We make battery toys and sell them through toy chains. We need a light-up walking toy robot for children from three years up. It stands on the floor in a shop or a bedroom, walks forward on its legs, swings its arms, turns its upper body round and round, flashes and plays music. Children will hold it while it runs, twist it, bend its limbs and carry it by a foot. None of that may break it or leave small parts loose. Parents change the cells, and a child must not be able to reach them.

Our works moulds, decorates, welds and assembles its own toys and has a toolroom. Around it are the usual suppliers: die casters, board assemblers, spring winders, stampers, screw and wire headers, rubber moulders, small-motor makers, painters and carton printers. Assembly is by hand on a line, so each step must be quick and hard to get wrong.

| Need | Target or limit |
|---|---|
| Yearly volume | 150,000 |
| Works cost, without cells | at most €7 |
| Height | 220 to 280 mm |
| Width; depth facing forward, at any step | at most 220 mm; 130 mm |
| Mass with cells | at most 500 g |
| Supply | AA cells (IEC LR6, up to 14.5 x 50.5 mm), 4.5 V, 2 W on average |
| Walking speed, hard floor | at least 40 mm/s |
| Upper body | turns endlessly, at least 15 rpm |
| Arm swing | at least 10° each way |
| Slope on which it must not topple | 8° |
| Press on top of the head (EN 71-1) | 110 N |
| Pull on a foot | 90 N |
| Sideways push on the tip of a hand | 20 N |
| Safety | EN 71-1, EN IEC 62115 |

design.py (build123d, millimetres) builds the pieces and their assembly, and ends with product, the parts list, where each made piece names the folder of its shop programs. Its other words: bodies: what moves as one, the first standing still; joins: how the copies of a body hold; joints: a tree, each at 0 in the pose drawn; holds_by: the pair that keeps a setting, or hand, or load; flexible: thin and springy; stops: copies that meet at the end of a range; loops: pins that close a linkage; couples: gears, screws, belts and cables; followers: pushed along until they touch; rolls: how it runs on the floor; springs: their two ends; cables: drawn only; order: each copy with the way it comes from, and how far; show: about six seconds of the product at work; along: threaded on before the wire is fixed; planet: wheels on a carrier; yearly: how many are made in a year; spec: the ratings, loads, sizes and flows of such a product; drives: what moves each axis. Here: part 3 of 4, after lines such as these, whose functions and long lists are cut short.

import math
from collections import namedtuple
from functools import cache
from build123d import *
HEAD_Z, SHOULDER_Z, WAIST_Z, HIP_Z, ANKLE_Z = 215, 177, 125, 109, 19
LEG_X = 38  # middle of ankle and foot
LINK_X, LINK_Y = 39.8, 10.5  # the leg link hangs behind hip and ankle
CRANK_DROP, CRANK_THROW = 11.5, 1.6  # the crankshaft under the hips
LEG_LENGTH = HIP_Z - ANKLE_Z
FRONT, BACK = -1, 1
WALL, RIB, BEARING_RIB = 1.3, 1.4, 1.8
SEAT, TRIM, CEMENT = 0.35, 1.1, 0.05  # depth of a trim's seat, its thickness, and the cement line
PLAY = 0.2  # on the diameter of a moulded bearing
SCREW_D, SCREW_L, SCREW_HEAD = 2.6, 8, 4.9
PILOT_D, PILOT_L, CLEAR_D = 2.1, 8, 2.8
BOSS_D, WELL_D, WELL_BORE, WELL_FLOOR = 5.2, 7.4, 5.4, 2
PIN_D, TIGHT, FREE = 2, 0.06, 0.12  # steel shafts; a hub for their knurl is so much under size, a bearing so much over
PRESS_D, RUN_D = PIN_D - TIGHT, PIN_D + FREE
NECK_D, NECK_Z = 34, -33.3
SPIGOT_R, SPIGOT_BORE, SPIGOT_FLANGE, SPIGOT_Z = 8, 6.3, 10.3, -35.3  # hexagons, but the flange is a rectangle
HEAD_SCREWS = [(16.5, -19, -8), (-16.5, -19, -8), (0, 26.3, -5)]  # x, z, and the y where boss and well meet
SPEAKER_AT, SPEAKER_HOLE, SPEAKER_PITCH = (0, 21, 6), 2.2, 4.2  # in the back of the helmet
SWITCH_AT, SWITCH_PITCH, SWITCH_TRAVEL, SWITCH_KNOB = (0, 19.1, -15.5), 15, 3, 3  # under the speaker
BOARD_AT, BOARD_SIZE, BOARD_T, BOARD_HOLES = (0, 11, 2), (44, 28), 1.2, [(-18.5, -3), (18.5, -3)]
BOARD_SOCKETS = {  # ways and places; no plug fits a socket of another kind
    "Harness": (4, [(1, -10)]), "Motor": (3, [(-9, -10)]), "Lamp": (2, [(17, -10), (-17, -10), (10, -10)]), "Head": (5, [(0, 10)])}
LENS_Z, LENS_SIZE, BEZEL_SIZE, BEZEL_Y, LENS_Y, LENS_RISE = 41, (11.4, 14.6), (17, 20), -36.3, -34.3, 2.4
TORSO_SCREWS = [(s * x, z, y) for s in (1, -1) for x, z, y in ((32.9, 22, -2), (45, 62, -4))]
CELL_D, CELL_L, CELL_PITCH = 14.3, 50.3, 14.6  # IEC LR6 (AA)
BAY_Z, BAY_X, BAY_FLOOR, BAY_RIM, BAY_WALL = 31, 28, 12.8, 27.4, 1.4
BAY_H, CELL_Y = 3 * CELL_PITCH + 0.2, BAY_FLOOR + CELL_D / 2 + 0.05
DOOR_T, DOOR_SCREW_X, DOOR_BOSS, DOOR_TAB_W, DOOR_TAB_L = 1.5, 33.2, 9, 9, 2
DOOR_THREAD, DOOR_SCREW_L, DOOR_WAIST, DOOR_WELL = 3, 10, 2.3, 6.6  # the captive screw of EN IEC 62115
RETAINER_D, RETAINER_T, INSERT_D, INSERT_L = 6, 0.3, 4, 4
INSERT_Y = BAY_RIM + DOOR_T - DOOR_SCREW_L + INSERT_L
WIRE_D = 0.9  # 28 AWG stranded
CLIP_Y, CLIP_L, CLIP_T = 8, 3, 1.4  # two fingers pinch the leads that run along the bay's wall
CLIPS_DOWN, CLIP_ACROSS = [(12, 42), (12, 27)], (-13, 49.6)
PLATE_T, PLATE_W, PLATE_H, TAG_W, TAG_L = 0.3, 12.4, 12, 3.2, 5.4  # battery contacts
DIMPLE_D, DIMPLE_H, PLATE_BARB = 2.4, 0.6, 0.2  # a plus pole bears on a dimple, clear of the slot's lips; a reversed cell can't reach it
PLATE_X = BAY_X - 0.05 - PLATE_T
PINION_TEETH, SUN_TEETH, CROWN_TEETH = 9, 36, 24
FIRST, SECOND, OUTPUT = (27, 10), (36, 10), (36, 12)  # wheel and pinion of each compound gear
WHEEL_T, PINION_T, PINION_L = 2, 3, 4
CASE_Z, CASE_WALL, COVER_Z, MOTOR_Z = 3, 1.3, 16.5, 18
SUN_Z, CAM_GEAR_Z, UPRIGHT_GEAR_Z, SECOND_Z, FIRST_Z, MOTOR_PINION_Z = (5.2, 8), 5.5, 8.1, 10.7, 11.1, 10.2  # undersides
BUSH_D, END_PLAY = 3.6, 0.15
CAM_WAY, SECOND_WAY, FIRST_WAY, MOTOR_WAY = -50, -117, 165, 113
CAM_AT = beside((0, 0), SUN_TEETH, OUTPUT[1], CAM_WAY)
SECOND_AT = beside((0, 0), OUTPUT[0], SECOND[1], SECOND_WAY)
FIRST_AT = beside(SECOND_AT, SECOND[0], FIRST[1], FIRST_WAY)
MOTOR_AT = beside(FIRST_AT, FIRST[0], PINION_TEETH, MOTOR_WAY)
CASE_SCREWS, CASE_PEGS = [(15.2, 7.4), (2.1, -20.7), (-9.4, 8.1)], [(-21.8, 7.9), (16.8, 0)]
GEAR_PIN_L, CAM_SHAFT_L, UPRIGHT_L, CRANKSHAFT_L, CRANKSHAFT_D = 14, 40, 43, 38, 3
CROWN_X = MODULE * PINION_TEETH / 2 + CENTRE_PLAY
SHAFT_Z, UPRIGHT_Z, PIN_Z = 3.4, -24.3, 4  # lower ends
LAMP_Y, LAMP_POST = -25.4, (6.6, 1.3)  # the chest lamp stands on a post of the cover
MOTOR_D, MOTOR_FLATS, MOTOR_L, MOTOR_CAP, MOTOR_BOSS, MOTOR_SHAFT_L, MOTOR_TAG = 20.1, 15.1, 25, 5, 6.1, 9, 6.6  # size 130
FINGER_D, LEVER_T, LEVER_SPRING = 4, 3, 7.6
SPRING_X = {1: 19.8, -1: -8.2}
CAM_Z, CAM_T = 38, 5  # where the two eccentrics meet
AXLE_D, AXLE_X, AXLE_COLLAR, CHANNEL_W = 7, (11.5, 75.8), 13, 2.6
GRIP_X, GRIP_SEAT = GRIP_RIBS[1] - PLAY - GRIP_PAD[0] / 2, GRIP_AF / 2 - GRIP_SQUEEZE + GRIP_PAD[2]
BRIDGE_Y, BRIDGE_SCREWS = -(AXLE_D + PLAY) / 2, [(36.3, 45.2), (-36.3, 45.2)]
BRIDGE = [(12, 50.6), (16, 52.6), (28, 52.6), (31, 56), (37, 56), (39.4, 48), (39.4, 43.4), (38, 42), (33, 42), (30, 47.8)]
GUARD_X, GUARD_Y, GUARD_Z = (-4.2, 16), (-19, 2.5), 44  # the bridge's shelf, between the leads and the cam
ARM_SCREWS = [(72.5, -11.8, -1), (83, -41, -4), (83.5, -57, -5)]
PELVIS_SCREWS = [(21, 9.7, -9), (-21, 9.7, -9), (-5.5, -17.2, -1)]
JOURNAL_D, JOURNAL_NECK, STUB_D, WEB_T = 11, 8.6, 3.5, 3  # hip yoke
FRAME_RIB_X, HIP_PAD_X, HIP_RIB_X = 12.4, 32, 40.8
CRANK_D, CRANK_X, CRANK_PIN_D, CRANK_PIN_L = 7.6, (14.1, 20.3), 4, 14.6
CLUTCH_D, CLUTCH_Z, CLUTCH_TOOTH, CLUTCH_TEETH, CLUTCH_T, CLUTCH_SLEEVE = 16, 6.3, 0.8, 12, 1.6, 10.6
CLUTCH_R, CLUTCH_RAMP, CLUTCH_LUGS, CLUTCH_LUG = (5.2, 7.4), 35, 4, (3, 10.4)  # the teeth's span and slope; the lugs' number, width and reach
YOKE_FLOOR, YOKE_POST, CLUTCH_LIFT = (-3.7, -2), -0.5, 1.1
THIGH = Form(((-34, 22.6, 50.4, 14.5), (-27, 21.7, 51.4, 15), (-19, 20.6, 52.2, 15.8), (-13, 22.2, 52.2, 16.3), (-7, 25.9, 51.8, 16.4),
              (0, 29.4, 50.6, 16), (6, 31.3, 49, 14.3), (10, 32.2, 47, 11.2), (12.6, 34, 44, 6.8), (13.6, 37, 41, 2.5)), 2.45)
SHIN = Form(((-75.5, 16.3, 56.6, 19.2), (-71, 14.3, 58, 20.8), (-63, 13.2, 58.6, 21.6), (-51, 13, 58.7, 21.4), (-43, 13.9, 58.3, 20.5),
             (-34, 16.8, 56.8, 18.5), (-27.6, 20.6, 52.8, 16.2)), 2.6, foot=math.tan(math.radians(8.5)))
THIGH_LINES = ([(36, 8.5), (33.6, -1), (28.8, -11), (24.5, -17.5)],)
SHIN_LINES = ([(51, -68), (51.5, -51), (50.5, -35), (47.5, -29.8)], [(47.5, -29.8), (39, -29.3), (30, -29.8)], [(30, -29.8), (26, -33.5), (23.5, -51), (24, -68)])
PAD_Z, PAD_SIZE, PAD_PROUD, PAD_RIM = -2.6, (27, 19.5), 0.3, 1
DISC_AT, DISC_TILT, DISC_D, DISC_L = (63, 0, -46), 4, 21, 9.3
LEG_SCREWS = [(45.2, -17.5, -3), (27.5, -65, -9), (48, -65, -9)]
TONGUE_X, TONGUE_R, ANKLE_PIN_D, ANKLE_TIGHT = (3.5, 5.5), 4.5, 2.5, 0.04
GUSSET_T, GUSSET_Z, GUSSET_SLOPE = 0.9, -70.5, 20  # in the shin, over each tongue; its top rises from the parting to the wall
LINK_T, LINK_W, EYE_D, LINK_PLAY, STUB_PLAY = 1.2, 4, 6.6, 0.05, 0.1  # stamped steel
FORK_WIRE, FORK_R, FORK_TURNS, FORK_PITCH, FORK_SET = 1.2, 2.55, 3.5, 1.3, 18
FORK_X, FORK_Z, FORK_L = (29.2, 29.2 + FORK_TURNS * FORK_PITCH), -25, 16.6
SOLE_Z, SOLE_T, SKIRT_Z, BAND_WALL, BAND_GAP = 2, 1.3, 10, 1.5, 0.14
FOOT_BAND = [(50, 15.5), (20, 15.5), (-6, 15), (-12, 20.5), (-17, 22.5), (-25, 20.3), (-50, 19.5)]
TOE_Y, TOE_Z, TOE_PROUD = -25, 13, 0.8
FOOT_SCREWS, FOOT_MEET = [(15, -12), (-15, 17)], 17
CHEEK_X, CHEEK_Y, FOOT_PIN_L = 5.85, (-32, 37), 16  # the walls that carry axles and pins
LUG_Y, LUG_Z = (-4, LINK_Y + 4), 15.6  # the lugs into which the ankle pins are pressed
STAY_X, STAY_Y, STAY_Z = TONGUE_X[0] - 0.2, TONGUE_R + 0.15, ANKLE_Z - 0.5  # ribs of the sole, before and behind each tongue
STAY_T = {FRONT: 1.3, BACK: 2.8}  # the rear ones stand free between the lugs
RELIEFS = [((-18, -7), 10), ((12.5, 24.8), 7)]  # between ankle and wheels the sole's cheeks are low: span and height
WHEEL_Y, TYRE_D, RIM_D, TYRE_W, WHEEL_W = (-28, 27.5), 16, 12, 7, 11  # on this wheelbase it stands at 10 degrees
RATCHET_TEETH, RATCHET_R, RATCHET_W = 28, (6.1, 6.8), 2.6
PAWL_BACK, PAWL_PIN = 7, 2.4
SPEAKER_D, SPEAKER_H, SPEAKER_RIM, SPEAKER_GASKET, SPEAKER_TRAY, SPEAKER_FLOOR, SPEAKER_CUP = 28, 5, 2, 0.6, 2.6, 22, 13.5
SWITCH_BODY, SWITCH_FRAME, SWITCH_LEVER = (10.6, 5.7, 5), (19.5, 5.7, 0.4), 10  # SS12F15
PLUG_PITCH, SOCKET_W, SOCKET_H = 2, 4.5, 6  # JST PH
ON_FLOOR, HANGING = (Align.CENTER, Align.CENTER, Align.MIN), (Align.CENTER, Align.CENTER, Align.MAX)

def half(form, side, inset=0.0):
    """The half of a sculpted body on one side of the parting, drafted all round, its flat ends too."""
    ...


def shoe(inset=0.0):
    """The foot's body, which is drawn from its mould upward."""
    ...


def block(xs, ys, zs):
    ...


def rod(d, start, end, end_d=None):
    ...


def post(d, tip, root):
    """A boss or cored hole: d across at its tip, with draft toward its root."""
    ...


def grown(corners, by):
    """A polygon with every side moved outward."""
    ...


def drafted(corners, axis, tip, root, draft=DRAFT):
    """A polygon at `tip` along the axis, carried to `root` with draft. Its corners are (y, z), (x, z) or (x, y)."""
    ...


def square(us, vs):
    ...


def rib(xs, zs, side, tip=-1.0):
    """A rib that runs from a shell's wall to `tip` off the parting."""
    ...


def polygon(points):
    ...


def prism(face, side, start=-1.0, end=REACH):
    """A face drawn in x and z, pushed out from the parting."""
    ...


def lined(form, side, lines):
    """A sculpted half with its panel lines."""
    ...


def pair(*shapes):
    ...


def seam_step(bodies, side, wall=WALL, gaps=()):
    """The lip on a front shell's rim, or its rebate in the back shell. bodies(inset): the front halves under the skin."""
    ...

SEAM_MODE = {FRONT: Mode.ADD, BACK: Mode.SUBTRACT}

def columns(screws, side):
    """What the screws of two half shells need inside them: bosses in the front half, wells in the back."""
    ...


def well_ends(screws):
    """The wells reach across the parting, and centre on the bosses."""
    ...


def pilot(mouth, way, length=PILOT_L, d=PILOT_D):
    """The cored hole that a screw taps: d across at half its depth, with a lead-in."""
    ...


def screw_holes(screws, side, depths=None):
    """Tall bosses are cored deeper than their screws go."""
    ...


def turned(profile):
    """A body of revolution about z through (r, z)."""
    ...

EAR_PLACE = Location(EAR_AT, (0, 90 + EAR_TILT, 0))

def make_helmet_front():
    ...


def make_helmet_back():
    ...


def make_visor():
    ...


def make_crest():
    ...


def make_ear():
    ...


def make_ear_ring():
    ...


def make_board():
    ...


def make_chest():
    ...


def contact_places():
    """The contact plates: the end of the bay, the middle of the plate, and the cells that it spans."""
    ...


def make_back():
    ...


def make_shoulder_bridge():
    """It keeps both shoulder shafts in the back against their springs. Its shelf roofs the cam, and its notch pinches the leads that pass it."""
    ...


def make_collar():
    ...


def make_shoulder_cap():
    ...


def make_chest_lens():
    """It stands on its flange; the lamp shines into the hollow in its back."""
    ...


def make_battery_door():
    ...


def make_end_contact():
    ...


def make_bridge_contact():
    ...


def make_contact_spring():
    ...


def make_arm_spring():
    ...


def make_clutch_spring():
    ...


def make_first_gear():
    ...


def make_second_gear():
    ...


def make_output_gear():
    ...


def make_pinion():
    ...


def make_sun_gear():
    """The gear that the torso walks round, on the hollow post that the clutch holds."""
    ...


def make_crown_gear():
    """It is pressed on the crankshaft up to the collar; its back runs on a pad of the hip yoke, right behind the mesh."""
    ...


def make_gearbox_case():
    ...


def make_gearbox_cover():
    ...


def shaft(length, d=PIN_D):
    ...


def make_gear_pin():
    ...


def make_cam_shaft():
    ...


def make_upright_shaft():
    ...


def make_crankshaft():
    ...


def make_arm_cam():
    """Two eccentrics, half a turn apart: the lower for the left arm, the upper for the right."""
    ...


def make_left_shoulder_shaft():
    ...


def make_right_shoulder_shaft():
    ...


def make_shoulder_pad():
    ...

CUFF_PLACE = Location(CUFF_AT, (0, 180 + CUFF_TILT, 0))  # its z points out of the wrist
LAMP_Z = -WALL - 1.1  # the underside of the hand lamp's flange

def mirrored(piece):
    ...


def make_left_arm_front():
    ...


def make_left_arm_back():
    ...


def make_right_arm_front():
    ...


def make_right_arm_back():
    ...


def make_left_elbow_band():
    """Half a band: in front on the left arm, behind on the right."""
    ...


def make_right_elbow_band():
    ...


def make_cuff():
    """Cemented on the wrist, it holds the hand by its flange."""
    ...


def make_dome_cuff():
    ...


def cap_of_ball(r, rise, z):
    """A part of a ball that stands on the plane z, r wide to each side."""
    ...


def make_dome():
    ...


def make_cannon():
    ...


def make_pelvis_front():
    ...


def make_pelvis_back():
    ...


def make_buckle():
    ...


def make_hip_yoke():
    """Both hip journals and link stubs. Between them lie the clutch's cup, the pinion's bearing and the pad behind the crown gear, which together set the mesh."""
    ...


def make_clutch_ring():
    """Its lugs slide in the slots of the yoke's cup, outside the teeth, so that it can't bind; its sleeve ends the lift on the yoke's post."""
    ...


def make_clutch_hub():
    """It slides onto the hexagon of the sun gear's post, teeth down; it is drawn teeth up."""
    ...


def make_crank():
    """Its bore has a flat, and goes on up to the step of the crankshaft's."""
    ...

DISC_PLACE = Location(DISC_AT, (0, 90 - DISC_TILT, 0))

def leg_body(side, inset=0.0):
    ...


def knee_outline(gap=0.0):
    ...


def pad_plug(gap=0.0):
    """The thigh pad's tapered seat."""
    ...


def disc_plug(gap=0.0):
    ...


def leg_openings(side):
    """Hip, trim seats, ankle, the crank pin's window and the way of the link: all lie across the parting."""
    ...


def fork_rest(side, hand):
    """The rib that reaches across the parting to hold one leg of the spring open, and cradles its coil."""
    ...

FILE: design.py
def fork_cradle(side):
    """It holds the spring's coil along its axis."""
    start, end = FORK_X[0] - FORK_WIRE / 2 - 0.2, FORK_X[1] + FORK_WIRE / 2 + 0.2
    notch = drafted(square((start, end), (FORK_Z - 2, FORK_Z + 2)), "y", side * (FORK_R + FORK_WIRE / 2 + 0.15), -side * 2)
    return rib((start - 1.6, end + 1.6), (FORK_Z - 0.55, FORK_Z + 0.55), side).cut(notch)


def leg_seam(side):
    """It stops short of the hip, the trim and the ankle."""
    end = 0.3 * side
    gaps = [square((10, 36), (-17 + end, 7 - end)), square((42, 60), (-14.5 + end, 9 - end)),
            square((45, 70), (-58 + end, -34 - end)), square((30.5 + end, 45.5 - end), (-80, -68))]
    return seam_step(lambda inset: [half(form, FRONT, inset) for form in (THIGH, SHIN)], side, gaps=map(polygon, gaps))


def tongue(side):
    """One of the two lugs that reach down to the ankle pin."""
    thick, z = TONGUE_X[1] - TONGUE_X[0], -LEG_LENGTH
    top = SHIN.rows[0][0] + WALL + 0.3
    with BuildPart() as lug:
        with BuildSketch(Plane.YZ):
            with Locations((0, z)):
                Circle(TONGUE_R)
            Polygon((-TONGUE_R, z), (TONGUE_R, z), (TONGUE_R + 2, top), (-TONGUE_R - 2, top), align=None)
        extrude(amount=thick, both=True)
        add(drafted(square((0.1 - thick / 2, thick / 2 - 0.1), (z - 6, top + 1)), "y", side * 8, 0), mode=Mode.INTERSECT)
    return lug.part


def gussets(side):
    """They tie the shin's floor to its wall, where the tongues stand on it."""
    slope, x = math.radians(GUSSET_SLOPE), TONGUE_X[0]
    top = Plane((0, 0, GUSSET_Z), z_dir=(0, side * math.sin(slope), -math.cos(slope)))
    return [rib((LEG_X + way * x, LEG_X + way * (x + GUSSET_T)), (-80, -50), side).split(top) for way in (1, -1)]


@cache
def leg_shell(side, hand):
    """Drawn as a left leg. Both legs take the same spring, so that its rests change places in the right one."""
    rest, rest_end = fork_rest(side, hand)
    ribs = [rib((HIP_RIB_X, HIP_RIB_X + BEARING_RIB), (-8, 20), side), rib((24, HIP_PAD_X), (-7.2, 20), side), rest, fork_cradle(side), *gussets(side)]
    if side == BACK:  # they widen the leg's stops
        ribs += [rib((HIP_PAD_X - 1, HIP_RIB_X - 2.2), (up * 3.4, up * 5.4), side, 5) for up in (1, -1)]
    with BuildPart() as shell:
        add([lined(form, side, lines if side == FRONT else ()) for form, lines in ((THIGH, THIGH_LINES), (SHIN, SHIN_LINES))])
        if side == FRONT:
            add(prism(knee_outline(CEMENT), FRONT).cut(half(SHIN, FRONT, SEAT)), mode=Mode.SUBTRACT)
        add(pad_plug(PAD_RIM).intersect(half(THIGH, side, -PAD_PROUD)))
        with Locations(*[(LEG_X + way * sum(TONGUE_X) / 2, 0, 0) for way in (1, -1)]):
            add(tongue(side))
        add(leg_body(side, WALL).cut(*ribs, *columns(LEG_SCREWS, side)), mode=Mode.SUBTRACT)
        add(leg_seam(side), mode=SEAM_MODE[side])
        add(rest_end)
        if side == BACK:
            add(well_ends(LEG_SCREWS))
        add(leg_openings(side) + screw_holes(LEG_SCREWS, side), mode=Mode.SUBTRACT)
        add(rod(JOURNAL_NECK + PLAY, (LEG_X, 0, 0), (HIP_RIB_X + BEARING_RIB + 1, 0, 0)), mode=Mode.SUBTRACT)
    return shell.part


def make_left_leg_front():
    return leg_shell(FRONT, 1)


def make_left_leg_back():
    return leg_shell(BACK, 1)


def make_right_leg_front():
    return mirrored(leg_shell(FRONT, -1))


def make_right_leg_back():
    return mirrored(leg_shell(BACK, -1))


@cache
def make_left_knee_pad():
    with BuildPart() as pad:
        add(prism(knee_outline(), FRONT))
        add(half(SHIN, FRONT, SEAT - CEMENT - TRIM), mode=Mode.INTERSECT)
        add(half(SHIN, FRONT, SEAT - CEMENT), mode=Mode.SUBTRACT)
    return pad.part


def make_right_knee_pad():
    return mirrored(make_left_knee_pad())


def make_thigh_pad():
    with BuildPart() as pad:
        for side in (FRONT, BACK):
            add(pad_plug().intersect(half(THIGH, side, -PAD_PROUD)).solid().cut(half(THIGH, side, WALL - PAD_PROUD)))
    return pad.part


def make_shin_disc():
    r = DISC_D / 2
    with BuildPart() as disc:
        with BuildSketch(Plane.XZ):
            with BuildLine():
                Spline((r, -2.6), (r - 1.2, -0.9), (r - 4, 0), tangents=((-0.1, 1), (-1, 0.1)))
                Polyline((r - 4, 0), (r - 4.6, -0.5), (0, -0.5), (0, -2.6), (r, -2.6))
            make_face()
        revolve(axis=Axis.Z)
        add([disc_plug(), cap_of_ball(r - 4.9, 1.2, -0.5)])
        add(turned([(0, -DISC_L), (r - 2.1, -DISC_L), (r - 2.2, -3), (r - 3.4, -1.9), (0, -1.9)]), mode=Mode.SUBTRACT)
    return disc.part


def link_outline():
    """Corners with their radii; the upper eye lies on the origin."""
    r = EYE_D / 2
    end = [(r, -r, r - 0.3), (r, r - 0.8, 2), (LINK_W / 2, r + 2.5, 2)]
    flank = end + [(x, LEG_LENGTH - y, radius) for x, y, radius in reversed(end)]
    return flank + [(-x, y, radius) for x, y, radius in reversed(flank)]


def link_eyes():
    return [(0, STUB_D), (LEG_LENGTH, ANKLE_PIN_D + LINK_PLAY)]


def make_leg_link():
    """With the leg it makes a parallelogram, which keeps the body upright on the foot."""
    with BuildPart() as link:
        with BuildSketch():
            add(polygon([corner[:2] for corner in link_outline()]))
            for x, y, radius in link_outline():
                fillet(vertices().sort_by_distance((x, y, 0))[0], radius)
            for y, d in link_eyes():
                with Locations((0, y)):
                    Circle(d / 2, mode=Mode.SUBTRACT)
        extrude(amount=LINK_T)
    return link.part


def make_leg_spring():
    """A torsion spring: its coil lies along x, and its legs stand up."""
    length, r = FORK_X[1] - FORK_X[0], FORK_WIRE / 2 + 0.02
    with BuildPart() as spring:
        with BuildSketch(Plane.YZ.offset(-r)):
            Circle(FORK_R + r)
            Circle(FORK_R - r, mode=Mode.SUBTRACT)
        extrude(amount=length + 2 * r)
        with Locations((length, FORK_R, 0), (0, -FORK_R, 0)):
            Cylinder(FORK_WIRE / 2, FORK_L, align=ON_FLOOR)
    return spring.part


# ================================================================ feet
PLATE_TOP, WHEEL_Z = SOLE_Z + SOLE_T, TYRE_D / 2


def toe_region(gap=0.0):
    return drafted(grown([(-60, -5), (TOE_Y, -5), (TOE_Y - 0.5, TOE_Z - 2), (TOE_Y - 2.5, TOE_Z), (-60, TOE_Z)], gap), "x", -40, 40, 0)


def band_region():
    return Solid.extrude(Plane.YZ.offset(-40) * polygon([*FOOT_BAND, (-50, SOLE_Z), (50, SOLE_Z)]), (80, 0, 0))


def cheeks(tip, root):
    """The two walls between which wheels, pawls, link and ankle lie."""
    return pair(drafted(square((CHEEK_X, CHEEK_X + RIB), CHEEK_Y), "z", tip, root))


def pawl_seats():
    """They lie between the cheeks of sole and upper."""
    return [rod(PAWL_PIN + PLAY, (-FOOT_PIN_L / 2 - 0.1, y + PAWL_BACK, ANKLE_Z), (FOOT_PIN_L / 2 + 0.1, y + PAWL_BACK, ANKLE_Z)) for y in WHEEL_Y]


def pin_ways():
    """The seats of both ankle pins, each with a lead-in, and the holes in the shoe's side through which a punch drives them."""
    r, end = (ANKLE_PIN_D - ANKLE_TIGHT) / 2, FOOT_PIN_L / 2
    profile = [(0, -end - 0.5), (r, -end - 0.5), (r, end - 0.5), (r + 0.3, end + 0.2), (r + 0.5, 30), (0, 30)]
    return [Location((0, y, ANKLE_Z), (0, 90, 0)) * turned(profile) for y in (0, LINK_Y)]


def ankle_opening():
    return block((-TONGUE_X[1] - 0.12, TONGUE_X[1] + 0.12), (-9.5, LINK_Y + 6), (28, 40))


def make_foot_upper():
    bosses = [post(BOSS_D, (*at, FOOT_MEET), (*at, 40)) for at in FOOT_SCREWS]
    lugs = pair(drafted(square((CHEEK_X - 0.02, FOOT_PIN_L / 2 - 0.05), LUG_Y), "z", LUG_Z, 40))
    with BuildPart() as upper:
        add(shoe(BAND_WALL))
        split(bisect_by=Plane.XY.offset(SKIRT_Z))
        add(shoe(BAND_WALL + WALL).cut(*cheeks(ANKLE_Z, 40), *lugs, *bosses), mode=Mode.SUBTRACT)
        for y in WHEEL_Y:  # fingers that bear on the wheels' axles
            add(pair(drafted(square((CHEEK_X + 0.12, CHEEK_X + RIB - 0.12), (y - 0.9, y + 0.9)), "z", WHEEL_Z + PIN_D / 2 + 0.02, ANKLE_Z)))
        add([ankle_opening(), *pawl_seats(), *pin_ways(), *[pilot((*at, FOOT_MEET), (0, 0, 1), 12.5) for at in FOOT_SCREWS]], mode=Mode.SUBTRACT)
    return upper.part


def make_foot_band():
    with BuildPart() as band:
        add(shoe())
        add(band_region(), mode=Mode.INTERSECT)
        add([shoe(BAND_WALL - BAND_GAP), toe_region(0.1)], mode=Mode.SUBTRACT)
    return band.part


def sole_wells():
    return [post(WELL_BORE, (*at, FOOT_MEET - WELL_FLOOR), (*at, 0)) for at in FOOT_SCREWS]


def toe_room():
    """The inside of the toe cap, which opens upward."""
    outlines = [Pos(0, 0, z - TOE_Z) * shoe(BAND_WALL - 0.6).intersect(Plane.XY.offset(TOE_Z)).face().outer_wire() for z in (PLATE_TOP, TOE_Z + 1)]
    return Solid.make_loft([outlines[0].scale(0.99, about=(0, 0, PLATE_TOP)), outlines[1]], ruled=True)


def ankle_stays():
    """Each tongue's round end turns between two of them, so that the ankle pin can't wedge its halves apart."""
    return pair(*[drafted(square((STAY_X, CHEEK_X + RIB / 2), (side * STAY_Y, side * (STAY_Y + thick))), "z", STAY_Z, PLATE_TOP) for side, thick in STAY_T.items()])


def make_sole():
    end = FOOT_PIN_L / 2 + 0.1
    with BuildPart() as sole:
        add(shoe(-TOE_PROUD).intersect(toe_region()).solid().cut(toe_room()))
        add(shoe(BAND_WALL + CEMENT).intersect(block((-40, 40), (-60, 60), (0, PLATE_TOP))))
        split(bisect_by=Plane.XY.offset(SOLE_Z))
        add(cheeks(ANKLE_Z, PLATE_TOP) + ankle_stays())
        add([drafted(square((-end, end), span), "z", low, ANKLE_Z + 1) for span, low in RELIEFS], mode=Mode.SUBTRACT)
        for places, wide, top in ((WHEEL_Y, 2.3, WHEEL_Z + 2), ((0, LINK_Y), ANKLE_PIN_D / 2, ANKLE_Z + 1)):
            for y in places:  # the pins end against these
                add(pair(drafted(square((CHEEK_X + 1, end + 1.1), (y - wide, y + wide)), "z", top, PLATE_TOP)))
        add(pair(drafted(square((TONGUE_X[1] + 0.1, end), (LUG_Y[0] - 0.15, LUG_Y[1] + 0.15)), "z", LUG_Z, ANKLE_Z + 2)), mode=Mode.SUBTRACT)  # the upper's lugs stand here
        for at in FOOT_SCREWS:
            add(post(WELL_D, (*at, FOOT_MEET + 1), (*at, PLATE_TOP)))
            add([rod(BOSS_D + 0.1, (*at, FOOT_MEET), (*at, FOOT_MEET + 1), BOSS_D + 0.6), rod(CLEAR_D, (*at, 0), (*at, FOOT_MEET))], mode=Mode.SUBTRACT)
        for y in WHEEL_Y:
            add([drafted(square((-end, end), (y - PIN_D / 2 - 0.03, y + PIN_D / 2 + 0.03)), "z", WHEEL_Z - PIN_D / 2 - 0.02, ANKLE_Z + 1),
                 block((-WHEEL_W / 2 - END_PLAY, WHEEL_W / 2 + END_PLAY), (y - 7.5, y + 7.5), (0, PLATE_TOP))], mode=Mode.SUBTRACT)
        add(sole_wells() + pawl_seats(), mode=Mode.SUBTRACT)
    return sole.part


def make_wheel():
    """Its axis is z; the ratchet lies at the top."""
    root, tip = RATCHET_R
    pitch = 2 * math.pi / RATCHET_TEETH
    teeth = [(r * math.cos((k + part) * pitch), r * math.sin((k + part) * pitch)) for k in range(RATCHET_TEETH) for r, part in ((root, 0), (tip, 0), (tip, 0.2))]
    seat = WHEEL_W / 2 - RATCHET_W - 0.4
    with BuildPart() as wheel:
        add(rod(RIM_D - 0.3, (0, 0, 0.4 - WHEEL_W / 2), (0, 0, seat), RIM_D))
        extrude(Pos(0, 0, seat) * polygon(teeth), RATCHET_W, dir=(0, 0, 1))
        add(post(RIM_D - 3.2, (0, 0, seat + 0.8), (0, 0, -WHEEL_W / 2)), mode=Mode.SUBTRACT)
        add([post(4.6, (0, 0, -WHEEL_W / 2), (0, 0, seat + 1)), rod(4.6, (0, 0, seat + 1), (0, 0, WHEEL_W / 2))])
        add(post(RUN_D, (0, 0, WHEEL_W / 2), (0, 0, -WHEEL_W / 2)), mode=Mode.SUBTRACT)
    return wheel.part


def make_tyre():
    with BuildPart() as tyre:
        Cylinder(TYRE_D / 2, TYRE_W)
        fillet(tyre.edges().filter_by(GeomType.CIRCLE), 0.8)
        Cone(RIM_D / 2 - 0.32, RIM_D / 2 - 0.18, TYRE_W, mode=Mode.SUBTRACT)  # it is stretched onto the rim
    return tyre.part


def make_pawl():
    """Its pivot is z; the bar over its tip weighs it onto the ratchet."""
    drop = ANKLE_Z - WHEEL_Z - RATCHET_R[0]
    blade = [(0, 1.3), (-3.5, 0.2), (-PAWL_BACK + 0.06, 1.9 - drop), (-PAWL_BACK + 0.06, 0.06 - drop), (-PAWL_BACK + 0.3, 0.17 - drop), (-PAWL_BACK + 1.5, 1.3 - drop), (0, -1.4)]
    with BuildPart() as pawl:
        for way in (1, -1):
            add(rod(3.6, (0, 0, WHEEL_W / 2 - 0.6), (0, 0, way * WHEEL_W / 2), 3.6 - 0.25 * (way < 0) - 0.01))
            add(rod(PAWL_PIN, (0, 0, way * WHEEL_W / 2), (0, 0, way * (CHEEK_X + RIB))))
        extrude(Pos(0, 0, WHEEL_W / 2 - 0.6) * polygon(blade), RATCHET_W - 0.6, dir=(0, 0, -1))
        add(drafted(square((-PAWL_BACK, -3.6), (-1.9, 1)), "z", -3.5, WHEEL_W / 2 - 0.6))
    return pawl.part


# ================================================================ bought parts
def make_screw(d=SCREW_D, length=SCREW_L, head=SCREW_HEAD):
    with BuildPart() as screw:
        add(turned([(0, -length), (0.1 * d, -length), (d / 2, 0.8 * d - length), (d / 2, 0), (head / 2, 0), (head / 2, 0.48 * d), (0.34 * head, 0.83 * d), (0, 0.83 * d)]))
        with Locations((0, 0, 0.83 * d)):  # cross recess
            for turn in (0, 90):
                Box(d, d / 4, d * 0.8, rotation=(0, 0, turn), mode=Mode.SUBTRACT)
    return screw.part


def make_switch_screw():
    return make_screw(2.2, 5, 4.2)


def make_door_screw():
    """Its shank is waisted under the head, so that the retaining washer keeps it in the door."""
    with BuildPart() as screw:
        add(make_screw(DOOR_THREAD, DOOR_SCREW_L + DOOR_THREAD, 5.6))
        split(bisect_by=Plane.XY.offset(-DOOR_SCREW_L))
        chamfer(screw.edges().group_by(Axis.Z)[0], 0.3)
        with BuildSketch():
            Circle(DOOR_THREAD)
            Circle(DOOR_WAIST / 2, mode=Mode.SUBTRACT)
        extrude(amount=INSERT_L - DOOR_SCREW_L, mode=Mode.SUBTRACT)
    return screw.part


def make_door_washer():
    """Three teeth spring over the thread, and close behind it."""
    with BuildPart() as washer:
        with BuildSketch():
            Circle(RETAINER_D / 2)
            Circle(DOOR_WAIST / 2 + 0.05, mode=Mode.SUBTRACT)
            with PolarLocations(DOOR_THREAD / 2, 3):
                SlotOverall(1.6, 0.6, mode=Mode.SUBTRACT)
        extrude(amount=RETAINER_T)
    return washer.part


def make_door_insert():
    with BuildPart() as insert:
        Cylinder(INSERT_D / 2, INSERT_L, align=HANGING)
        Cylinder(DOOR_THREAD / 2, INSERT_L, align=HANGING, mode=Mode.SUBTRACT)
    return insert.part


def make_ankle_pin():
    return shaft(FOOT_PIN_L, ANKLE_PIN_D)


def make_axle():
    return shaft(FOOT_PIN_L)


def make_cell():
    with BuildPart() as cell:
        Cylinder(CELL_D / 2, CELL_L - 1.2, align=ON_FLOOR)
        chamfer(cell.edges().filter_by(GeomType.CIRCLE), 0.4)
        Cylinder(2.55, CELL_L, align=ON_FLOOR)
    return cell.part


def lamp(d, length):
    with BuildPart() as led:
        Cylinder(d / 2, length, align=ON_FLOOR)
        fillet(led.edges().group_by(Axis.Z)[-1], d / 2 - 0.1)
        Cylinder(d / 2 + 0.4, 1, align=ON_FLOOR)
        with GridLocations(2.5, 0, 2, 1):
            Box(0.5, 0.5, 4, align=HANGING)
    return led.part


def make_hand_lamp():
    return lamp(5, 8.6)


def make_chest_lamp():
    return lamp(3, 5.15)


def make_motor():
    with BuildPart() as motor:
        for less, top, length in ((0, 0, MOTOR_L - MOTOR_CAP), (1, MOTOR_CAP - MOTOR_L, MOTOR_CAP)):  # can and end cap
            with BuildSketch(Plane.XY.offset(top)):
                Circle((MOTOR_D - less) / 2)
                Rectangle(MOTOR_D, MOTOR_FLATS - less, mode=Mode.INTERSECT)
            extrude(amount=-length)
        fillet(motor.faces().sort_by(Axis.Z)[-1].edges(), 0.9)
        Cylinder(MOTOR_BOSS / 2, 1.6, align=ON_FLOOR)
        Cylinder(PIN_D / 2 + 0.02, 5.2, mode=Mode.SUBTRACT)
        with Locations((0, 0, -MOTOR_L)):
            Cylinder(MOTOR_BOSS / 2, 1.5, align=HANGING)
            with GridLocations(2 * MOTOR_TAG, 0, 2, 1):
                Box(0.4, 2, 3, align=HANGING)
    return motor.part


def make_motor_shaft():
    with BuildPart() as rotor:
        with Locations((0, 0, -2.5)):
            Cylinder(PIN_D / 2, MOTOR_SHAFT_L + 2.5, align=ON_FLOOR)
        chamfer(rotor.edges().group_by(Axis.Z)[-1], 0.2)
    return rotor.part


def make_capacitor():
    """It lies across the motor's tags."""
    with BuildPart() as capacitor:
        Box(4, 3.2, 2.2)
        fillet(capacitor.edges(), 0.7)
        Cylinder(0.25, 2 * MOTOR_TAG - 0.4, rotation=(0, 90, 0))
    return capacitor.part

def make_speaker():
    rim, floor, top = SPEAKER_D / 2 - SPEAKER_RIM - 0.8, SPEAKER_FLOOR / 2, -SPEAKER_GASKET
    with BuildPart() as basket:
        add(turned([(0, -SPEAKER_TRAY), (floor, -SPEAKER_TRAY), (rim, top), (rim + 0.8, top), (rim + 0.8, 0), (SPEAKER_D / 2, 0), (SPEAKER_D / 2, top - 0.5),
                    (rim + 0.5, top - 0.5), (floor + 0.4, -SPEAKER_TRAY - 0.5), (SPEAKER_CUP / 2, -SPEAKER_TRAY - 0.5), (SPEAKER_CUP / 2, -SPEAKER_H), (0, -SPEAKER_H)]))
        with PolarLocations((SPEAKER_CUP + SPEAKER_FLOOR) / 4, 6):
            Cylinder(1.1, 10, mode=Mode.SUBTRACT)
        with Locations((0, (SPEAKER_FLOOR + SPEAKER_CUP) / 4, -SPEAKER_TRAY - 0.5)):  # solder pads
            Box(5.2, 3.6, 0.8, align=HANGING)
    return basket.part


def make_speaker_cone():
    edge, dome, low = SPEAKER_D / 2 - SPEAKER_RIM - 0.02, SPEAKER_CUP * 0.36, 0.6 - SPEAKER_TRAY
    curve = [(edge, -SPEAKER_GASKET), (edge - 2.8, -SPEAKER_GASKET), (dome, low), (dome / 2, low + 0.9), (0, low + 1.2)]
    with BuildPart() as cone:
        add(turned(curve + [(r, z + 0.25) for r, z in reversed(curve)]))
    return cone.part


def make_switch():
    """The face of its frame lies on z = 0."""
    with BuildPart() as switch:
        Box(*SWITCH_BODY, align=HANGING)
        Box(*SWITCH_FRAME, align=HANGING)
        with GridLocations(SWITCH_PITCH, 0, 2, 1):
            Cylinder(1.15, 2, mode=Mode.SUBTRACT)
        Box(SWITCH_KNOB + SWITCH_TRAVEL + 0.1, SWITCH_KNOB + 0.1, 4, mode=Mode.SUBTRACT)
        with Locations((0, 0, -SWITCH_BODY[2])), GridLocations(3, 0, 3, 1):
            Box(0.5, 1.2, 2.5, align=HANGING)
    return switch.part


def make_switch_lever():
    with BuildPart() as lever:
        with Locations((-SWITCH_TRAVEL / 2, 0, -1.95)):
            Box(SWITCH_KNOB, SWITCH_KNOB, SWITCH_LEVER + 1.95, align=ON_FLOOR)
    return lever.part


def socket(ways):
    """JST PH, top entry; the slot in its wall is the plug's key."""
    length = PLUG_PITCH * (ways + 1)
    with BuildPart() as shroud:
        Box(length, SOCKET_W, SOCKET_H, align=ON_FLOOR)
        with Locations((0, 0, 1.5)):
            Box(length - 1, SOCKET_W - 1, SOCKET_H, align=ON_FLOOR, mode=Mode.SUBTRACT)
            with Locations((0, SOCKET_W / 2, 0)):
                Box(length - 4, 2, SOCKET_H, align=ON_FLOOR, mode=Mode.SUBTRACT)
    return shroud.part


def plug(ways):
    length = PLUG_PITCH * (ways + 1)
    with BuildPart() as housing, Locations((0, 0, 1.5)):
        Box(length - 0.98, SOCKET_W - 0.98, SOCKET_H + 0.5, align=ON_FLOOR)
        with Locations((0, SOCKET_W / 2 - 0.5, 0)):
            Box(length - 4.2, 1, SOCKET_H + 0.5, align=ON_FLOOR)
    return housing.part


# ================================================================ where the pieces stand
def at(origin, z=(0, 0, 1), x=None):
    """A piece's origin, and the ways that its own z and x point."""
    return Plane(origin=origin, z_dir=z, x_dir=x or ((1, 0, 0) if not z[0] else (0, 1, 0))).location


def meshed(turn, teeth, mate, way):
    """How far a gear is turned to mesh with one of `teeth`, turned by `turn`, from which it lies in the direction `way`."""
    return way + 180 - 180 / mate - (turn - way) * teeth / mate


def shell_screws(link, screws, hand=1):
    return [link * at((hand * x, y + WELL_FLOOR, z), (0, 1, 0)) for x, z, y in screws]


HANDS = {"left": 1, "right": -1}
HEAD, TORSO_AT, ARMS, HIPS = (Pos(0, 0, z) for z in (HEAD_Z, WAIST_Z, SHOULDER_Z, HIP_Z))
FACING = [Rot(0, 0, 0), Rot(0, 0, 180)]  # a piece of the left side, and the same piece on the right
FEET = [Pos(hand * LEG_X, 0, 0) for hand in HANDS.values()]
WHEELS = [foot * at((0, y, WHEEL_Z), (1, 0, 0), (0, 0, 1)) for foot in FEET for y in WHEEL_Y]
WRISTS = [ARMS * turn * CUFF_PLACE for turn in FACING]
BOARD = HEAD * at(BOARD_AT, (0, -1, 0))
SWITCH = HEAD * at(SWITCH_AT, (0, 1, 0))
SPEAKER = HEAD * at(SPEAKER_AT, (0, 1, 0), (-1, 0, 0))
SOCKETS = {name: [BOARD * Pos(*place, BOARD_T) for place in places] for name, (_, places) in BOARD_SOCKETS.items()}
LENS = TORSO_AT * at((0, LENS_Y, LENS_Z), (0, -1, 0))
CHEST_LAMP = TORSO_AT * at((0, LAMP_Y, LENS_Z), (0, -1, 0))
DOOR_AT = TORSO_AT * at((DOOR_SCREW_X, BAY_RIM, BAY_Z), (0, 1, 0))
FORKS = [HIPS * Pos(x, 0, FORK_Z) for x in (FORK_X[0], -FORK_X[1])]
MOTOR = TORSO_AT * at((*MOTOR_AT, MOTOR_Z), (0, 0, -1), (0, 1, 0))
CELLS = [(way, BAY_Z + k * CELL_PITCH) for k, way in ((-1, 1), (0, -1), (1, 1))]  # the way that plus points, and the height
CRANK_Z = HIP_Z - CRANK_DROP
CROWN = at((CROWN_X, 0, CRANK_Z), (-1, 0, 0), (0, 0, 1))

CAM_TURN = meshed(0, SUN_TEETH, OUTPUT[1], CAM_WAY)
UPRIGHT_TURN = meshed(CAM_TURN, OUTPUT[0], OUTPUT[1], CAM_WAY + 180)
SECOND_TURN = meshed(UPRIGHT_TURN, OUTPUT[0], SECOND[1], SECOND_WAY)
FIRST_TURN = meshed(SECOND_TURN, SECOND[0], FIRST[1], FIRST_WAY)
MOTOR_TURN = meshed(FIRST_TURN, FIRST[0], PINION_TEETH, MOTOR_WAY)

if __name__ == "__main__":
    screw, axle, ankle_pin, output_gear, pinion, gear_pin = make_screw(), make_axle(), make_ankle_pin(), make_output_gear(), make_pinion(), make_gear_pin()
    ear, ear_ring, cap, leg_spring, hand_lamp, cell = make_ear(), make_ear_ring(), make_shoulder_cap(), make_leg_spring(), make_hand_lamp(), make_cell()
    contacts, contact_spring, arm_spring = {1: make_end_contact(), 2: make_bridge_contact()}, make_contact_spring(), make_arm_spring()
    left_band, right_band, crank, link = make_left_elbow_band(), make_right_elbow_band(), make_crank(), make_leg_link()
    thigh_pad, shin_disc, upper, foot_band, sole = make_thigh_pad(), make_shin_disc(), make_foot_upper(), make_foot_band(), make_sole()
    wheel, tyre, pawl, switch_screw, shoulder_pad = make_wheel(), make_tyre(), make_pawl(), make_switch_screw(), make_shoulder_pad()
    sockets, plugs = ({name: shape(ways) for name, (ways, _) in BOARD_SOCKETS.items()} for shape in (socket, plug))
    plates = {cells: [TORSO_AT * at((end * PLATE_X, BAY_FLOOR, z), (end, 0, 0), (0, 0, -end)) * contacts[cells] for end, z, n in contact_places() if n == cells] for cells in contacts}
    assembly = Compound(children=[
        HIPS * make_pelvis_front(),  # Pelvis front-1
        HIPS * make_pelvis_back(),  # Pelvis back-1
        HIPS * make_buckle(),  # Buckle-1
        *[place * screw for place in shell_screws(HIPS, PELVIS_SCREWS)],  # Pelvis screw
        HIPS * make_hip_yoke(),  # Hip yoke-1
        HIPS * Pos(0, 0, YOKE_FLOOR[1]) * make_clutch_spring(),  # Clutch spring-1
        HIPS * Pos(0, 0, CLUTCH_Z) * Rot(0, 0, 180 / CLUTCH_LUGS) * make_clutch_ring(),  # Clutch ring-1
        HIPS * at((0, 0, CLUTCH_Z + CLUTCH_TOOTH), (0, 0, -1)) * make_clutch_hub(),  # Clutch hub-1
        TORSO_AT * make_sun_gear(),  # Sun gear-1
        at((-CRANKSHAFT_L / 2, 0, CRANK_Z), (1, 0, 0), (0, 0, 1)) * make_crankshaft(),  # Crankshaft-1
        CROWN * make_crown_gear(),  # Crown gear-1
        *[at((hand * CRANK_X[0], 0, CRANK_Z), (hand, 0, 0), (0, 0, -hand)) * crank for hand in HANDS.values()],  # Crank
        TORSO_AT * make_chest(),  # Chest-1
        TORSO_AT * make_back(),  # Back-1
        TORSO_AT * make_collar(),  # Collar-1
        *[TORSO_AT * turn * cap for turn in FACING],  # Shoulder cap
        LENS * make_chest_lens(),  # Chest lens-1
        CHEST_LAMP * make_chest_lamp(),  # Chest lamp-1
        *[place * screw for place in shell_screws(TORSO_AT, TORSO_SCREWS)],  # Torso screw
        TORSO_AT * make_battery_door(),  # Battery door-1
        DOOR_AT * Pos(0, 0, DOOR_T) * make_door_screw(),  # Door screw-1
        DOOR_AT * Pos(0, 0, 0.1) * make_door_washer(),  # Door washer-1
        DOOR_AT * Pos(0, 0, INSERT_Y - BAY_RIM) * make_door_insert(),  # Door insert-1
        *plates[1],  # End contact
        *plates[2],  # Bridge contact
        *[TORSO_AT * at((-way * PLATE_X, CELL_Y, z), (way, 0, 0)) * contact_spring for way, z in CELLS],  # Contact spring
        *[TORSO_AT * at((way * (PLATE_X - DIMPLE_H - CELL_L), CELL_Y, z), (way, 0, 0)) * cell for way, z in CELLS],  # Cell
        TORSO_AT * make_gearbox_case(),  # Gearbox case-1
        TORSO_AT * make_gearbox_cover(),  # Gearbox cover-1
        *[TORSO_AT * Pos(*place, MOTOR_Z) * screw for place in CASE_SCREWS],  # Gearbox screw
        MOTOR * make_motor(),  # Motor-1
        MOTOR * make_motor_shaft(),  # Motor shaft-1
        MOTOR * Pos(0, 0, -MOTOR_L - 2.7) * make_capacitor(),  # Capacitor-1
        TORSO_AT * Pos(*MOTOR_AT, MOTOR_PINION_Z) * Rot(0, 0, MOTOR_TURN) * pinion,  # Pinion-1
        TORSO_AT * Pos(0, 0, UPRIGHT_Z + 0.3) * pinion,  # Pinion-2
        TORSO_AT * Pos(*FIRST_AT, FIRST_Z + PINION_T + WHEEL_T) * Rot(0, 0, FIRST_TURN) * Rot(180, 0, 0) * make_first_gear(),  # First gear-1
        TORSO_AT * Pos(*SECOND_AT, SECOND_Z) * Rot(0, 0, SECOND_TURN) * make_second_gear(),  # Second gear-1
        TORSO_AT * Pos(0, 0, UPRIGHT_GEAR_Z) * Rot(0, 0, UPRIGHT_TURN) * output_gear,  # Output gear-1
        TORSO_AT * Pos(*CAM_AT, CAM_GEAR_Z) * Rot(0, 0, CAM_TURN) * output_gear,  # Output gear-2
        *[TORSO_AT * Pos(*place, PIN_Z) * gear_pin for place in (FIRST_AT, SECOND_AT)],  # Gear pin
        TORSO_AT * Pos(0, 0, UPRIGHT_Z) * make_upright_shaft(),  # Upright shaft-1
        TORSO_AT * Pos(*CAM_AT, SHAFT_Z) * make_cam_shaft(),  # Cam shaft-1
        TORSO_AT * Pos(*CAM_AT, CAM_Z) * make_arm_cam(),  # Arm cam-1
        *[ARMS * at((x, LEVER_T / 2, -LEVER_SPRING), (0, 1, 0)) * arm_spring for x in SPRING_X.values()],  # Arm spring
        ARMS * make_left_shoulder_shaft(),  # Left shoulder shaft-1
        ARMS * make_right_shoulder_shaft(),  # Right shoulder shaft-1
        *[ARMS * at((hand * GRIP_X, -GRIP_SEAT, 0), (0, 1, 0)) * shoulder_pad for hand in HANDS.values()],  # Shoulder pad
        TORSO_AT * make_shoulder_bridge(),  # Shoulder bridge-1
        *[TORSO_AT * at((x, BRIDGE_Y - WALL, z), (0, -1, 0)) * screw for x, z in BRIDGE_SCREWS],  # Bridge screw
        ARMS * make_left_arm_front(),  # Left arm front-1
        ARMS * make_left_arm_back(),  # Left arm back-1
        ARMS * make_right_arm_front(),  # Right arm front-1
        ARMS * make_right_arm_back(),  # Right arm back-1
        *[place * screw for hand in HANDS.values() for place in shell_screws(ARMS, ARM_SCREWS, hand)],  # Arm screw
        *[ARMS * turn * left_band for turn in FACING],  # Left elbow band
        *[ARMS * turn * right_band for turn in FACING],  # Right elbow band
        WRISTS[0] * make_cuff(),  # Cuff-1
        WRISTS[1] * make_dome_cuff(),  # Dome cuff-1
        *[wrist * Pos(0, 0, LAMP_Z) * hand_lamp for wrist in WRISTS],  # Hand lamp
        WRISTS[0] * make_cannon(),  # Cannon-1
        WRISTS[1] * make_dome(),  # Dome-1
        HEAD * make_helmet_front(),  # Helmet front-1
        HEAD * make_helmet_back(),  # Helmet back-1
        HEAD * make_visor(),  # Visor-1
        HEAD * make_crest(),  # Crest-1
        *[HEAD * turn * EAR_PLACE * ear for turn in FACING],  # Ear
        *[HEAD * turn * EAR_PLACE * ear_ring for turn in FACING],  # Ear ring
        *[place * screw for place in shell_screws(HEAD, HEAD_SCREWS)],  # Helmet screw
        SPEAKER * make_speaker(),  # Speaker-1
        SPEAKER * make_speaker_cone(),  # Speaker cone-1
        SWITCH * make_switch(),  # Switch-1
        SWITCH * make_switch_lever(),  # Switch lever-1
        *[SWITCH * at((way * SWITCH_PITCH / 2, 0, -SWITCH_FRAME[2]), (0, 0, -1)) * switch_screw for way in (1, -1)],  # Switch screw
        BOARD * make_board(),  # Board-1
        *[BOARD * Pos(*hole, BOARD_T) * screw for hole in BOARD_HOLES],  # Board screw
        *[place * sockets["Harness"] for place in SOCKETS["Harness"]],  # Harness socket
        *[place * plugs["Harness"] for place in SOCKETS["Harness"]],  # Harness plug
        *[place * sockets["Motor"] for place in SOCKETS["Motor"]],  # Motor socket
        *[place * plugs["Motor"] for place in SOCKETS["Motor"]],  # Motor plug
        *[place * sockets["Lamp"] for place in SOCKETS["Lamp"]],  # Lamp socket
        *[place * plugs["Lamp"] for place in SOCKETS["Lamp"]],  # Lamp plug
        *[place * sockets["Head"] for place in SOCKETS["Head"]],  # Head socket
        *[place * plugs["Head"] for place in SOCKETS["Head"]],  # Head plug
        HIPS * make_left_leg_front(),  # Left leg front-1
        HIPS * make_left_leg_back(),  # Left leg back-1
        HIPS * make_right_leg_front(),  # Right leg front-1
        HIPS * make_right_leg_back(),  # Right leg back-1
        *[place * screw for hand in HANDS.values() for place in shell_screws(HIPS, LEG_SCREWS, hand)],  # Leg screw
        HIPS * make_left_knee_pad(),  # Left knee pad-1
        HIPS * make_right_knee_pad(),  # Right knee pad-1
        *[HIPS * turn * thigh_pad for turn in FACING],  # Thigh pad
        *[HIPS * turn * DISC_PLACE * shin_disc for turn in FACING],  # Shin disc
        *[at((hand * LINK_X - LINK_T / 2, LINK_Y, HIP_Z), (1, 0, 0), (0, -1, 0)) * link for hand in HANDS.values()],  # Leg link
        *[place * leg_spring for place in FORKS],  # Leg spring
        *[foot * upper for foot in FEET],  # Foot upper
        *[foot * foot_band for foot in FEET],  # Foot band
        *[foot * sole for foot in FEET],  # Sole
        *[foot * at((*place, FOOT_MEET - WELL_FLOOR), (0, 0, -1)) * screw for foot in FEET for place in FOOT_SCREWS],  # Sole screw
        *[foot * at((-FOOT_PIN_L / 2, y, ANKLE_Z), (1, 0, 0)) * ankle_pin for foot in FEET for y in (0, LINK_Y)],  # Ankle pin
        *[place * Pos(0, 0, -FOOT_PIN_L / 2) * axle for place in WHEELS],  # Axle
        *[place * wheel for place in WHEELS],  # Wheel
        *[place * Pos(0, 0, (WHEEL_W - TYRE_W) / 2 - RATCHET_W - 0.4) * tyre for place in WHEELS],  # Tyre
        *[foot * at((0, y + PAWL_BACK, ANKLE_Z), (1, 0, 0)) * pawl for foot in FEET for y in WHEEL_Y],  # Pawl
    ])


# ================================================================ the product
WHITE, BLACK, BLUE, NATURAL = "white plastic", "black plastic", "#1432d2 translucent plastic", "#f0ead8 plastic"
X, Y, Z = (1, 0, 0), (0, 1, 0), (0, 0, 1)
LESS_X, LESS_Y, LESS_Z = (-1, 0, 0), (0, -1, 0), (0, 0, -1)
SIDES = [(1, "left", 1), (2, "right", -1)]  # the number of its copies, its name, and the way that it lies along x
CORNERS = [(2 * n - 1 + k, f"{side} {end}", side, hand * LEG_X, WHEEL_Y[k]) for n, side, hand in SIDES for k, end in enumerate(("front", "rear"))]
CAM_RATIO = SUN_TEETH / OUTPUT[1]  # turns in the torso for one turn of the waist
UPRIGHT_RATIO = -CAM_RATIO * OUTPUT[0] / OUTPUT[1]
CRANK_RATIO = -(UPRIGHT_RATIO + 1) * PINION_TEETH / CROWN_TEETH  # the torso's own turn adds to the upright shaft's
PLUGS = [(name, k + 1) for name, (_, places) in BOARD_SOCKETS.items() for k in range(len(places))]
NOTCH_Z = WAIST_Z + BRIDGE[0][1] - WIRE_D


def made(material, finish, *names):
    return {name: {"folder": name.lower().replace(" ", "_"), "material": material, "finish": finish} for name in names}


def one(*names):
    return [f"{name}-1" for name in names]


def several(name, count, group=1):
    """The copies in one of the equal groups that a piece comes in."""
    return [f"{name}-{count * (group - 1) + k + 1}" for k in range(count)]


def hinge(name, on, place, axis, **more):
    return {"name": name, "type": "hinge", "on": on, "moves": name, "at": place, "axis": axis, **more}


def mesh(follows, drive, ratio, follower, driver):
    return {"follows": follows, "drive": drive, "ratio": ratio, "between": [follower, driver]}


def put(copies, way=None, travel=None):
    return {"put": [copies] if isinstance(copies, str) else copies, **({"from": tuple(way), "travel": travel} if way else {})}


def group(name, *steps):
    return {"group": name, "steps": list(steps)}


def outward(place):
    """The way that a placed piece's z points."""
    return Plane(place).z_dir


def wire(colour, *runs):
    """Each run: a body, then points with their directions."""
    return {"d": WIRE_D, "finish": f"{colour} plastic", "through": [[body, tuple(p), tuple(way)] for body, *stations in runs for p, way in stations]}


def way_of(socket_name, number, copy=0):
    """Where a wire leaves its plug."""
    x = (number - (BOARD_SOCKETS[socket_name][0] + 1) / 2) * PLUG_PITCH
    return (SOCKETS[socket_name][copy] * Pos(x, 0, SOCKET_H + 2)).position


def down_the_neck(start, x, y):
    """From a plug, between the helmet's lower screws, to a place in the neck's bore."""
    inward = max(abs(start.X) - 9, 0) * -math.copysign(1, start.X)
    bend = (start.X + inward / 2, y / 4 - 2.5, start.Z - 4.2)
    return [(start, LESS_Y), (bend, (inward, 0, -4)), ((x, y, HEAD_Z + NECK_Z + 4), LESS_Z), ((x, y, HEAD_Z + SPIGOT_Z - 0.5), LESS_Z)]


def hand_lamp_wire(colour, number, side):
    hand, lead = HANDS[side], 2 * number - 3
    wrist, y = WRISTS[hand < 0], 0.2 - 0.55 * lead * hand
    tip, bend = (wrist * Pos(1.25 * lead, 0, LAMP_Z - 4)).position, AXLE_X[1] + 3.2
    return wire(colour, ("torso", *down_the_neck(way_of("Lamp", number, hand < 0), hand * 4.2, y), ((hand * 8, y, SHOULDER_Z - 0.9), (hand, 0, 0))),
                (f"{side} arm", ((hand * 15, y, SHOULDER_Z), (hand, 0, 0)), ((hand * AXLE_X[1], y, SHOULDER_Z), (hand, 0, 0)), ((hand * bend, y, SHOULDER_Z - 3.2), LESS_Z),
                 ((hand * bend, y, SHOULDER_Z - 14), LESS_Z), ((hand * 77, 2 * y, SHOULDER_Z - 42), LESS_Z), (tip, outward(wrist))))


def through_the_notch(start, place):
    """Three leads lie side by side in the notch of the shoulder bridge."""
    x = place * (WIRE_D - 0.05)
    return [*down_the_neck(start, 1.3 * place, -0.5), ((x, BRIDGE_Y - WALL / 2, NOTCH_Z), LESS_Y)]


def through_the_clip(start, place):
    """Two leads lie one over the other in the clip above the right lever."""
    x, z = CLIP_ACROSS
    return [*down_the_neck(start, -1.5 - place, 3.6), ((x + CLIP_L / 2, CLIP_Y + 1.5, WAIST_Z + z + place * (WIRE_D - 0.05) / 2), LESS_X),
            ((x - CLIP_L / 2, CLIP_Y + 1.5, WAIST_Z + z + place * (WIRE_D - 0.05) / 2), LESS_X)]


def motor_wire(colour, number, way):
    tag, start = (MOTOR * Pos(way * MOTOR_TAG, 0, -MOTOR_L - 2.2)).position + (1, 0, 0), way_of("Motor", number)
    run = through_the_clip(start, -1) if way > 0 else [*through_the_notch(start, -1), ((-6, -9, NOTCH_Z - 1), LESS_X)]
    return wire(colour, ("torso", *run, (tag, (-1, 0, -(way > 0)))))


def chest_lamp_wire(colour, number):
    """Over the shelf of the bridge, and down to the lamp."""
    tip = (CHEST_LAMP * Pos(1.25 * (2 * number - 3), 0.25, -3.4)).position
    return wire(colour, ("torso", *through_the_notch(way_of("Lamp", number, 2), number - 1), ((tip.X, GUARD_Y[0] + 1, WAIST_Z + GUARD_Z + 2.6), LESS_Y), (tip, LESS_Z)))


def battery_wire(colour, number, end):
    tag, start = (end * PLATE_X, BAY_FLOOR - TAG_L + 0.5, WAIST_Z + BAY_Z - end * CELL_PITCH), way_of("Harness", number)
    clips = [((x, CLIP_Y + 1.5, WAIST_Z + z + way * CLIP_L / 2), LESS_Z) for x, z in CLIPS_DOWN for way in (1, -1)]
    run = [*down_the_neck(start, 2, 3.6), *clips, ((20, CLIP_Y + 1, tag[2] + 5), (1, 0, -0.7))] if end > 0 else through_the_clip(start, 1)
    return wire(colour, ("torso", *run, (tag, (end, 0, 0))))


def over_the_board(number):
    start = way_of("Head", number)
    return [(start, LESS_Y), (start + (0, -3.5, 3.5), Z), (start + (0, 0, 7), Y), (start + (0, 8.5, 7), Y)]


def speaker_wire(colour, number):
    pad = (SPEAKER * Pos(-0.7 * way_of("Head", number).X, (SPEAKER_FLOOR + SPEAKER_CUP) / 4 + 1.8, -SPEAKER_TRAY - 0.9)).position
    return wire(colour, ("torso", *over_the_board(number), (pad, (0, 1, -1))))


def switch_wire(colour, number, x):
    tag = (SWITCH * Pos(x, -0.6, -SWITCH_BODY[2] - 1.2)).position
    return wire(colour, ("torso", *over_the_board(number), ((way_of("Head", number).X, tag.Y + 0.3, HEAD_Z + 15.5), LESS_Z), (tag, LESS_Z)))


def arm_steps(n, side, hand):
    name, wrist = side.title(), outward(WRISTS[n - 1])
    return group(f"{side} arm", put(f"{name} arm front-1"), put(f"Shoulder pad-{n}", Y, 30), put([f"{name} shoulder shaft-1", f"Hand lamp-{n}"], Y, 30), put(f"{name} arm back-1", Y, 30),
                 put(several("Arm screw", 3, n), Y, 35), put(f"{name} elbow band-1", LESS_Y, 30), put(f"{'Right' if hand > 0 else 'Left'} elbow band-2", Y, 30),
                 put("Cannon-1" if hand > 0 else "Dome-1", wrist, 15), put("Cuff-1" if hand > 0 else "Dome cuff-1", wrist, 35))


def leg_steps(n, side, hand):
    name = side.title()
    wheels = [k for k, _, owner, _, _ in CORNERS if owner == side]
    return [{"put": [f"Leg link-{n}"], "path": [(hand * 3, 0, 0), (0, 30, 0)]}, put(f"Leg spring-{n}", LESS_Z, 15), put(f"{name} leg back-1", Y, 50), put(f"Thigh pad-{n}", LESS_Y, 45),
            put(f"{name} leg front-1", LESS_Y, 50), put(several("Leg screw", 3, n), Y, 40),
            put(f"Shin disc-{n}", outward(FACING[n - 1] * DISC_PLACE), 15), put(f"{name} knee pad-1", LESS_Y, 20),
            group(f"{side} shoe", put(f"Foot upper-{n}"), put(f"Foot band-{n}", Z, 40)), put(f"@{side} shoe", LESS_Z, 30),
            put(several("Ankle pin", 2, n), X, 35),
            *[group(f"wheel {k}", put(f"Wheel-{k}"), put(f"Tyre-{k}", LESS_X, 15), put(f"Axle-{k}", X, 20)) for k in wheels],
            group(f"{side} sole", put(f"Sole-{n}"), *[put(f"@wheel {k}", Z, 30) for k in wheels], put(several("Pawl", 2, n), Z, 20)),
            put(f"@{side} sole", LESS_Z, 30), put(several("Sole screw", 2, n), LESS_Z, 30)]


product = {
    "name": "Light-up walking toy robot",
    "yearly": 150000,
    "pieces": {
        **made("ABS", WHITE, "Helmet front", "Helmet back", "Ear ring", "Chest", "Back", "Battery door", "Pelvis front", "Pelvis back", "Foot upper", "Sole", "Shoulder bridge",
               *[f"{hand} {limb} {side}" for hand in ("Left", "Right") for limb in ("arm", "leg") for side in ("front", "back")]),
        **made("ABS", BLACK, "Crest", "Ear", "Collar", "Shoulder cap", "Left elbow band", "Right elbow band", "Cuff", "Dome cuff", "Buckle", "Thigh pad", "Left knee pad",
               "Right knee pad", "Shin disc", "Foot band"),
        **made("PA6", BLACK, "Gearbox case", "Gearbox cover", "Clutch ring"),
        **made("PC", BLUE, "Visor", "Chest lens", "Cannon"),
        **made("PC", "clear", "Dome"),
        **made("acetal (POM)", NATURAL, "Pinion", "First gear", "Second gear", "Output gear", "Sun gear", "Crown gear", "Arm cam", "Clutch hub", "Wheel", "Pawl"),
        **made("acetal (POM)", WHITE, "Left shoulder shaft", "Right shoulder shaft", "Hip yoke", "Crank"),
        **made("rubber NR", "black rubber", "Tyre", "Shoulder pad"),
        **made("cold-heading steel C10C", "nickel", "Gear pin", "Cam shaft", "Upright shaft", "Crankshaft"),
        **made("galvanised steel DX51D", "zinc steel", "Leg link"),
        **made("spring steel", "steel", "Leg spring"),
        **made("brass C260", "nickel", "End contact", "Bridge contact"),
        **made("stainless steel 304", "stainless steel", "Arm spring", "Clutch spring"),
        **made("stainless steel 304", "nickel", "Contact spring"),
        **made("FR4", "green", "Board"),
        **{f"{place} screw": {"bought": "TAPPING 2.6x8"} for place in ("Pelvis", "Torso", "Bridge", "Gearbox", "Arm", "Helmet", "Board", "Leg", "Sole")},
        "Switch screw": {"bought": "TAPPING 2.2x5"},
        "Door screw": {"bought": "captive pan head screw M3 x 10, shank waisted to 2.3", "material": "steel", "finish": "zinc steel", "grams": 0.7,
                       "threads": [{"male": True, "d": DOOR_THREAD, "pitch": 0.5, "from": (0, 0, INSERT_L - DOOR_SCREW_L), "to": (0, 0, -DOOR_SCREW_L)}]},
        "Door washer": {"bought": "retaining washer for captive screws M3, 6 x 0.3", "material": "spring steel", "finish": "zinc steel", "grams": 0.05, "flexible": True},
        "Door insert": {"bought": "INSERT M3x4"},
        "Ankle pin": {"bought": "ISO2338 2.5x16"},
        "Axle": {"bought": "ISO2338 2x16"},
        "Cell": {"bought": "CELL AA", "grams": 23},
        "Hand lamp": {"bought": "LED 5"},
        "Chest lamp": {"bought": "LED 3"},
        "Motor": {"bought": "small brushed DC motor 130, 6 V, 12500 rpm", "material": "steel", "finish": "zinc steel", "grams": 16.6},
        "Motor shaft": {"bought": "small brushed DC motor 130, 6 V, 12500 rpm", "material": "steel", "finish": "steel", "grams": 0.27},
        "Capacitor": {"bought": "ceramic capacitor 100 nF 50 V, axial leads", "material": "ceramic", "finish": "#d89a30 plastic", "grams": 0.15},
        "Speaker": {"bought": "small loudspeaker 28 x 5, 8 ohm, 0.5 W", "material": "zinc steel", "finish": "zinc steel", "grams": 5.3},
        "Speaker cone": {"bought": "small loudspeaker 28 x 5, 8 ohm, 0.5 W", "material": "polyester film", "finish": "black", "grams": 0.16, "flexible": True},
        "Switch": {"bought": "slide switch SS12F15, SPDT, 0.5 A 50 V, lever 10", "material": "zinc steel", "finish": "zinc steel", "grams": 0.9},
        "Switch lever": {"bought": "slide switch SS12F15, SPDT, 0.5 A 50 V, lever 10", "material": "pom", "finish": BLACK, "grams": 0.15},
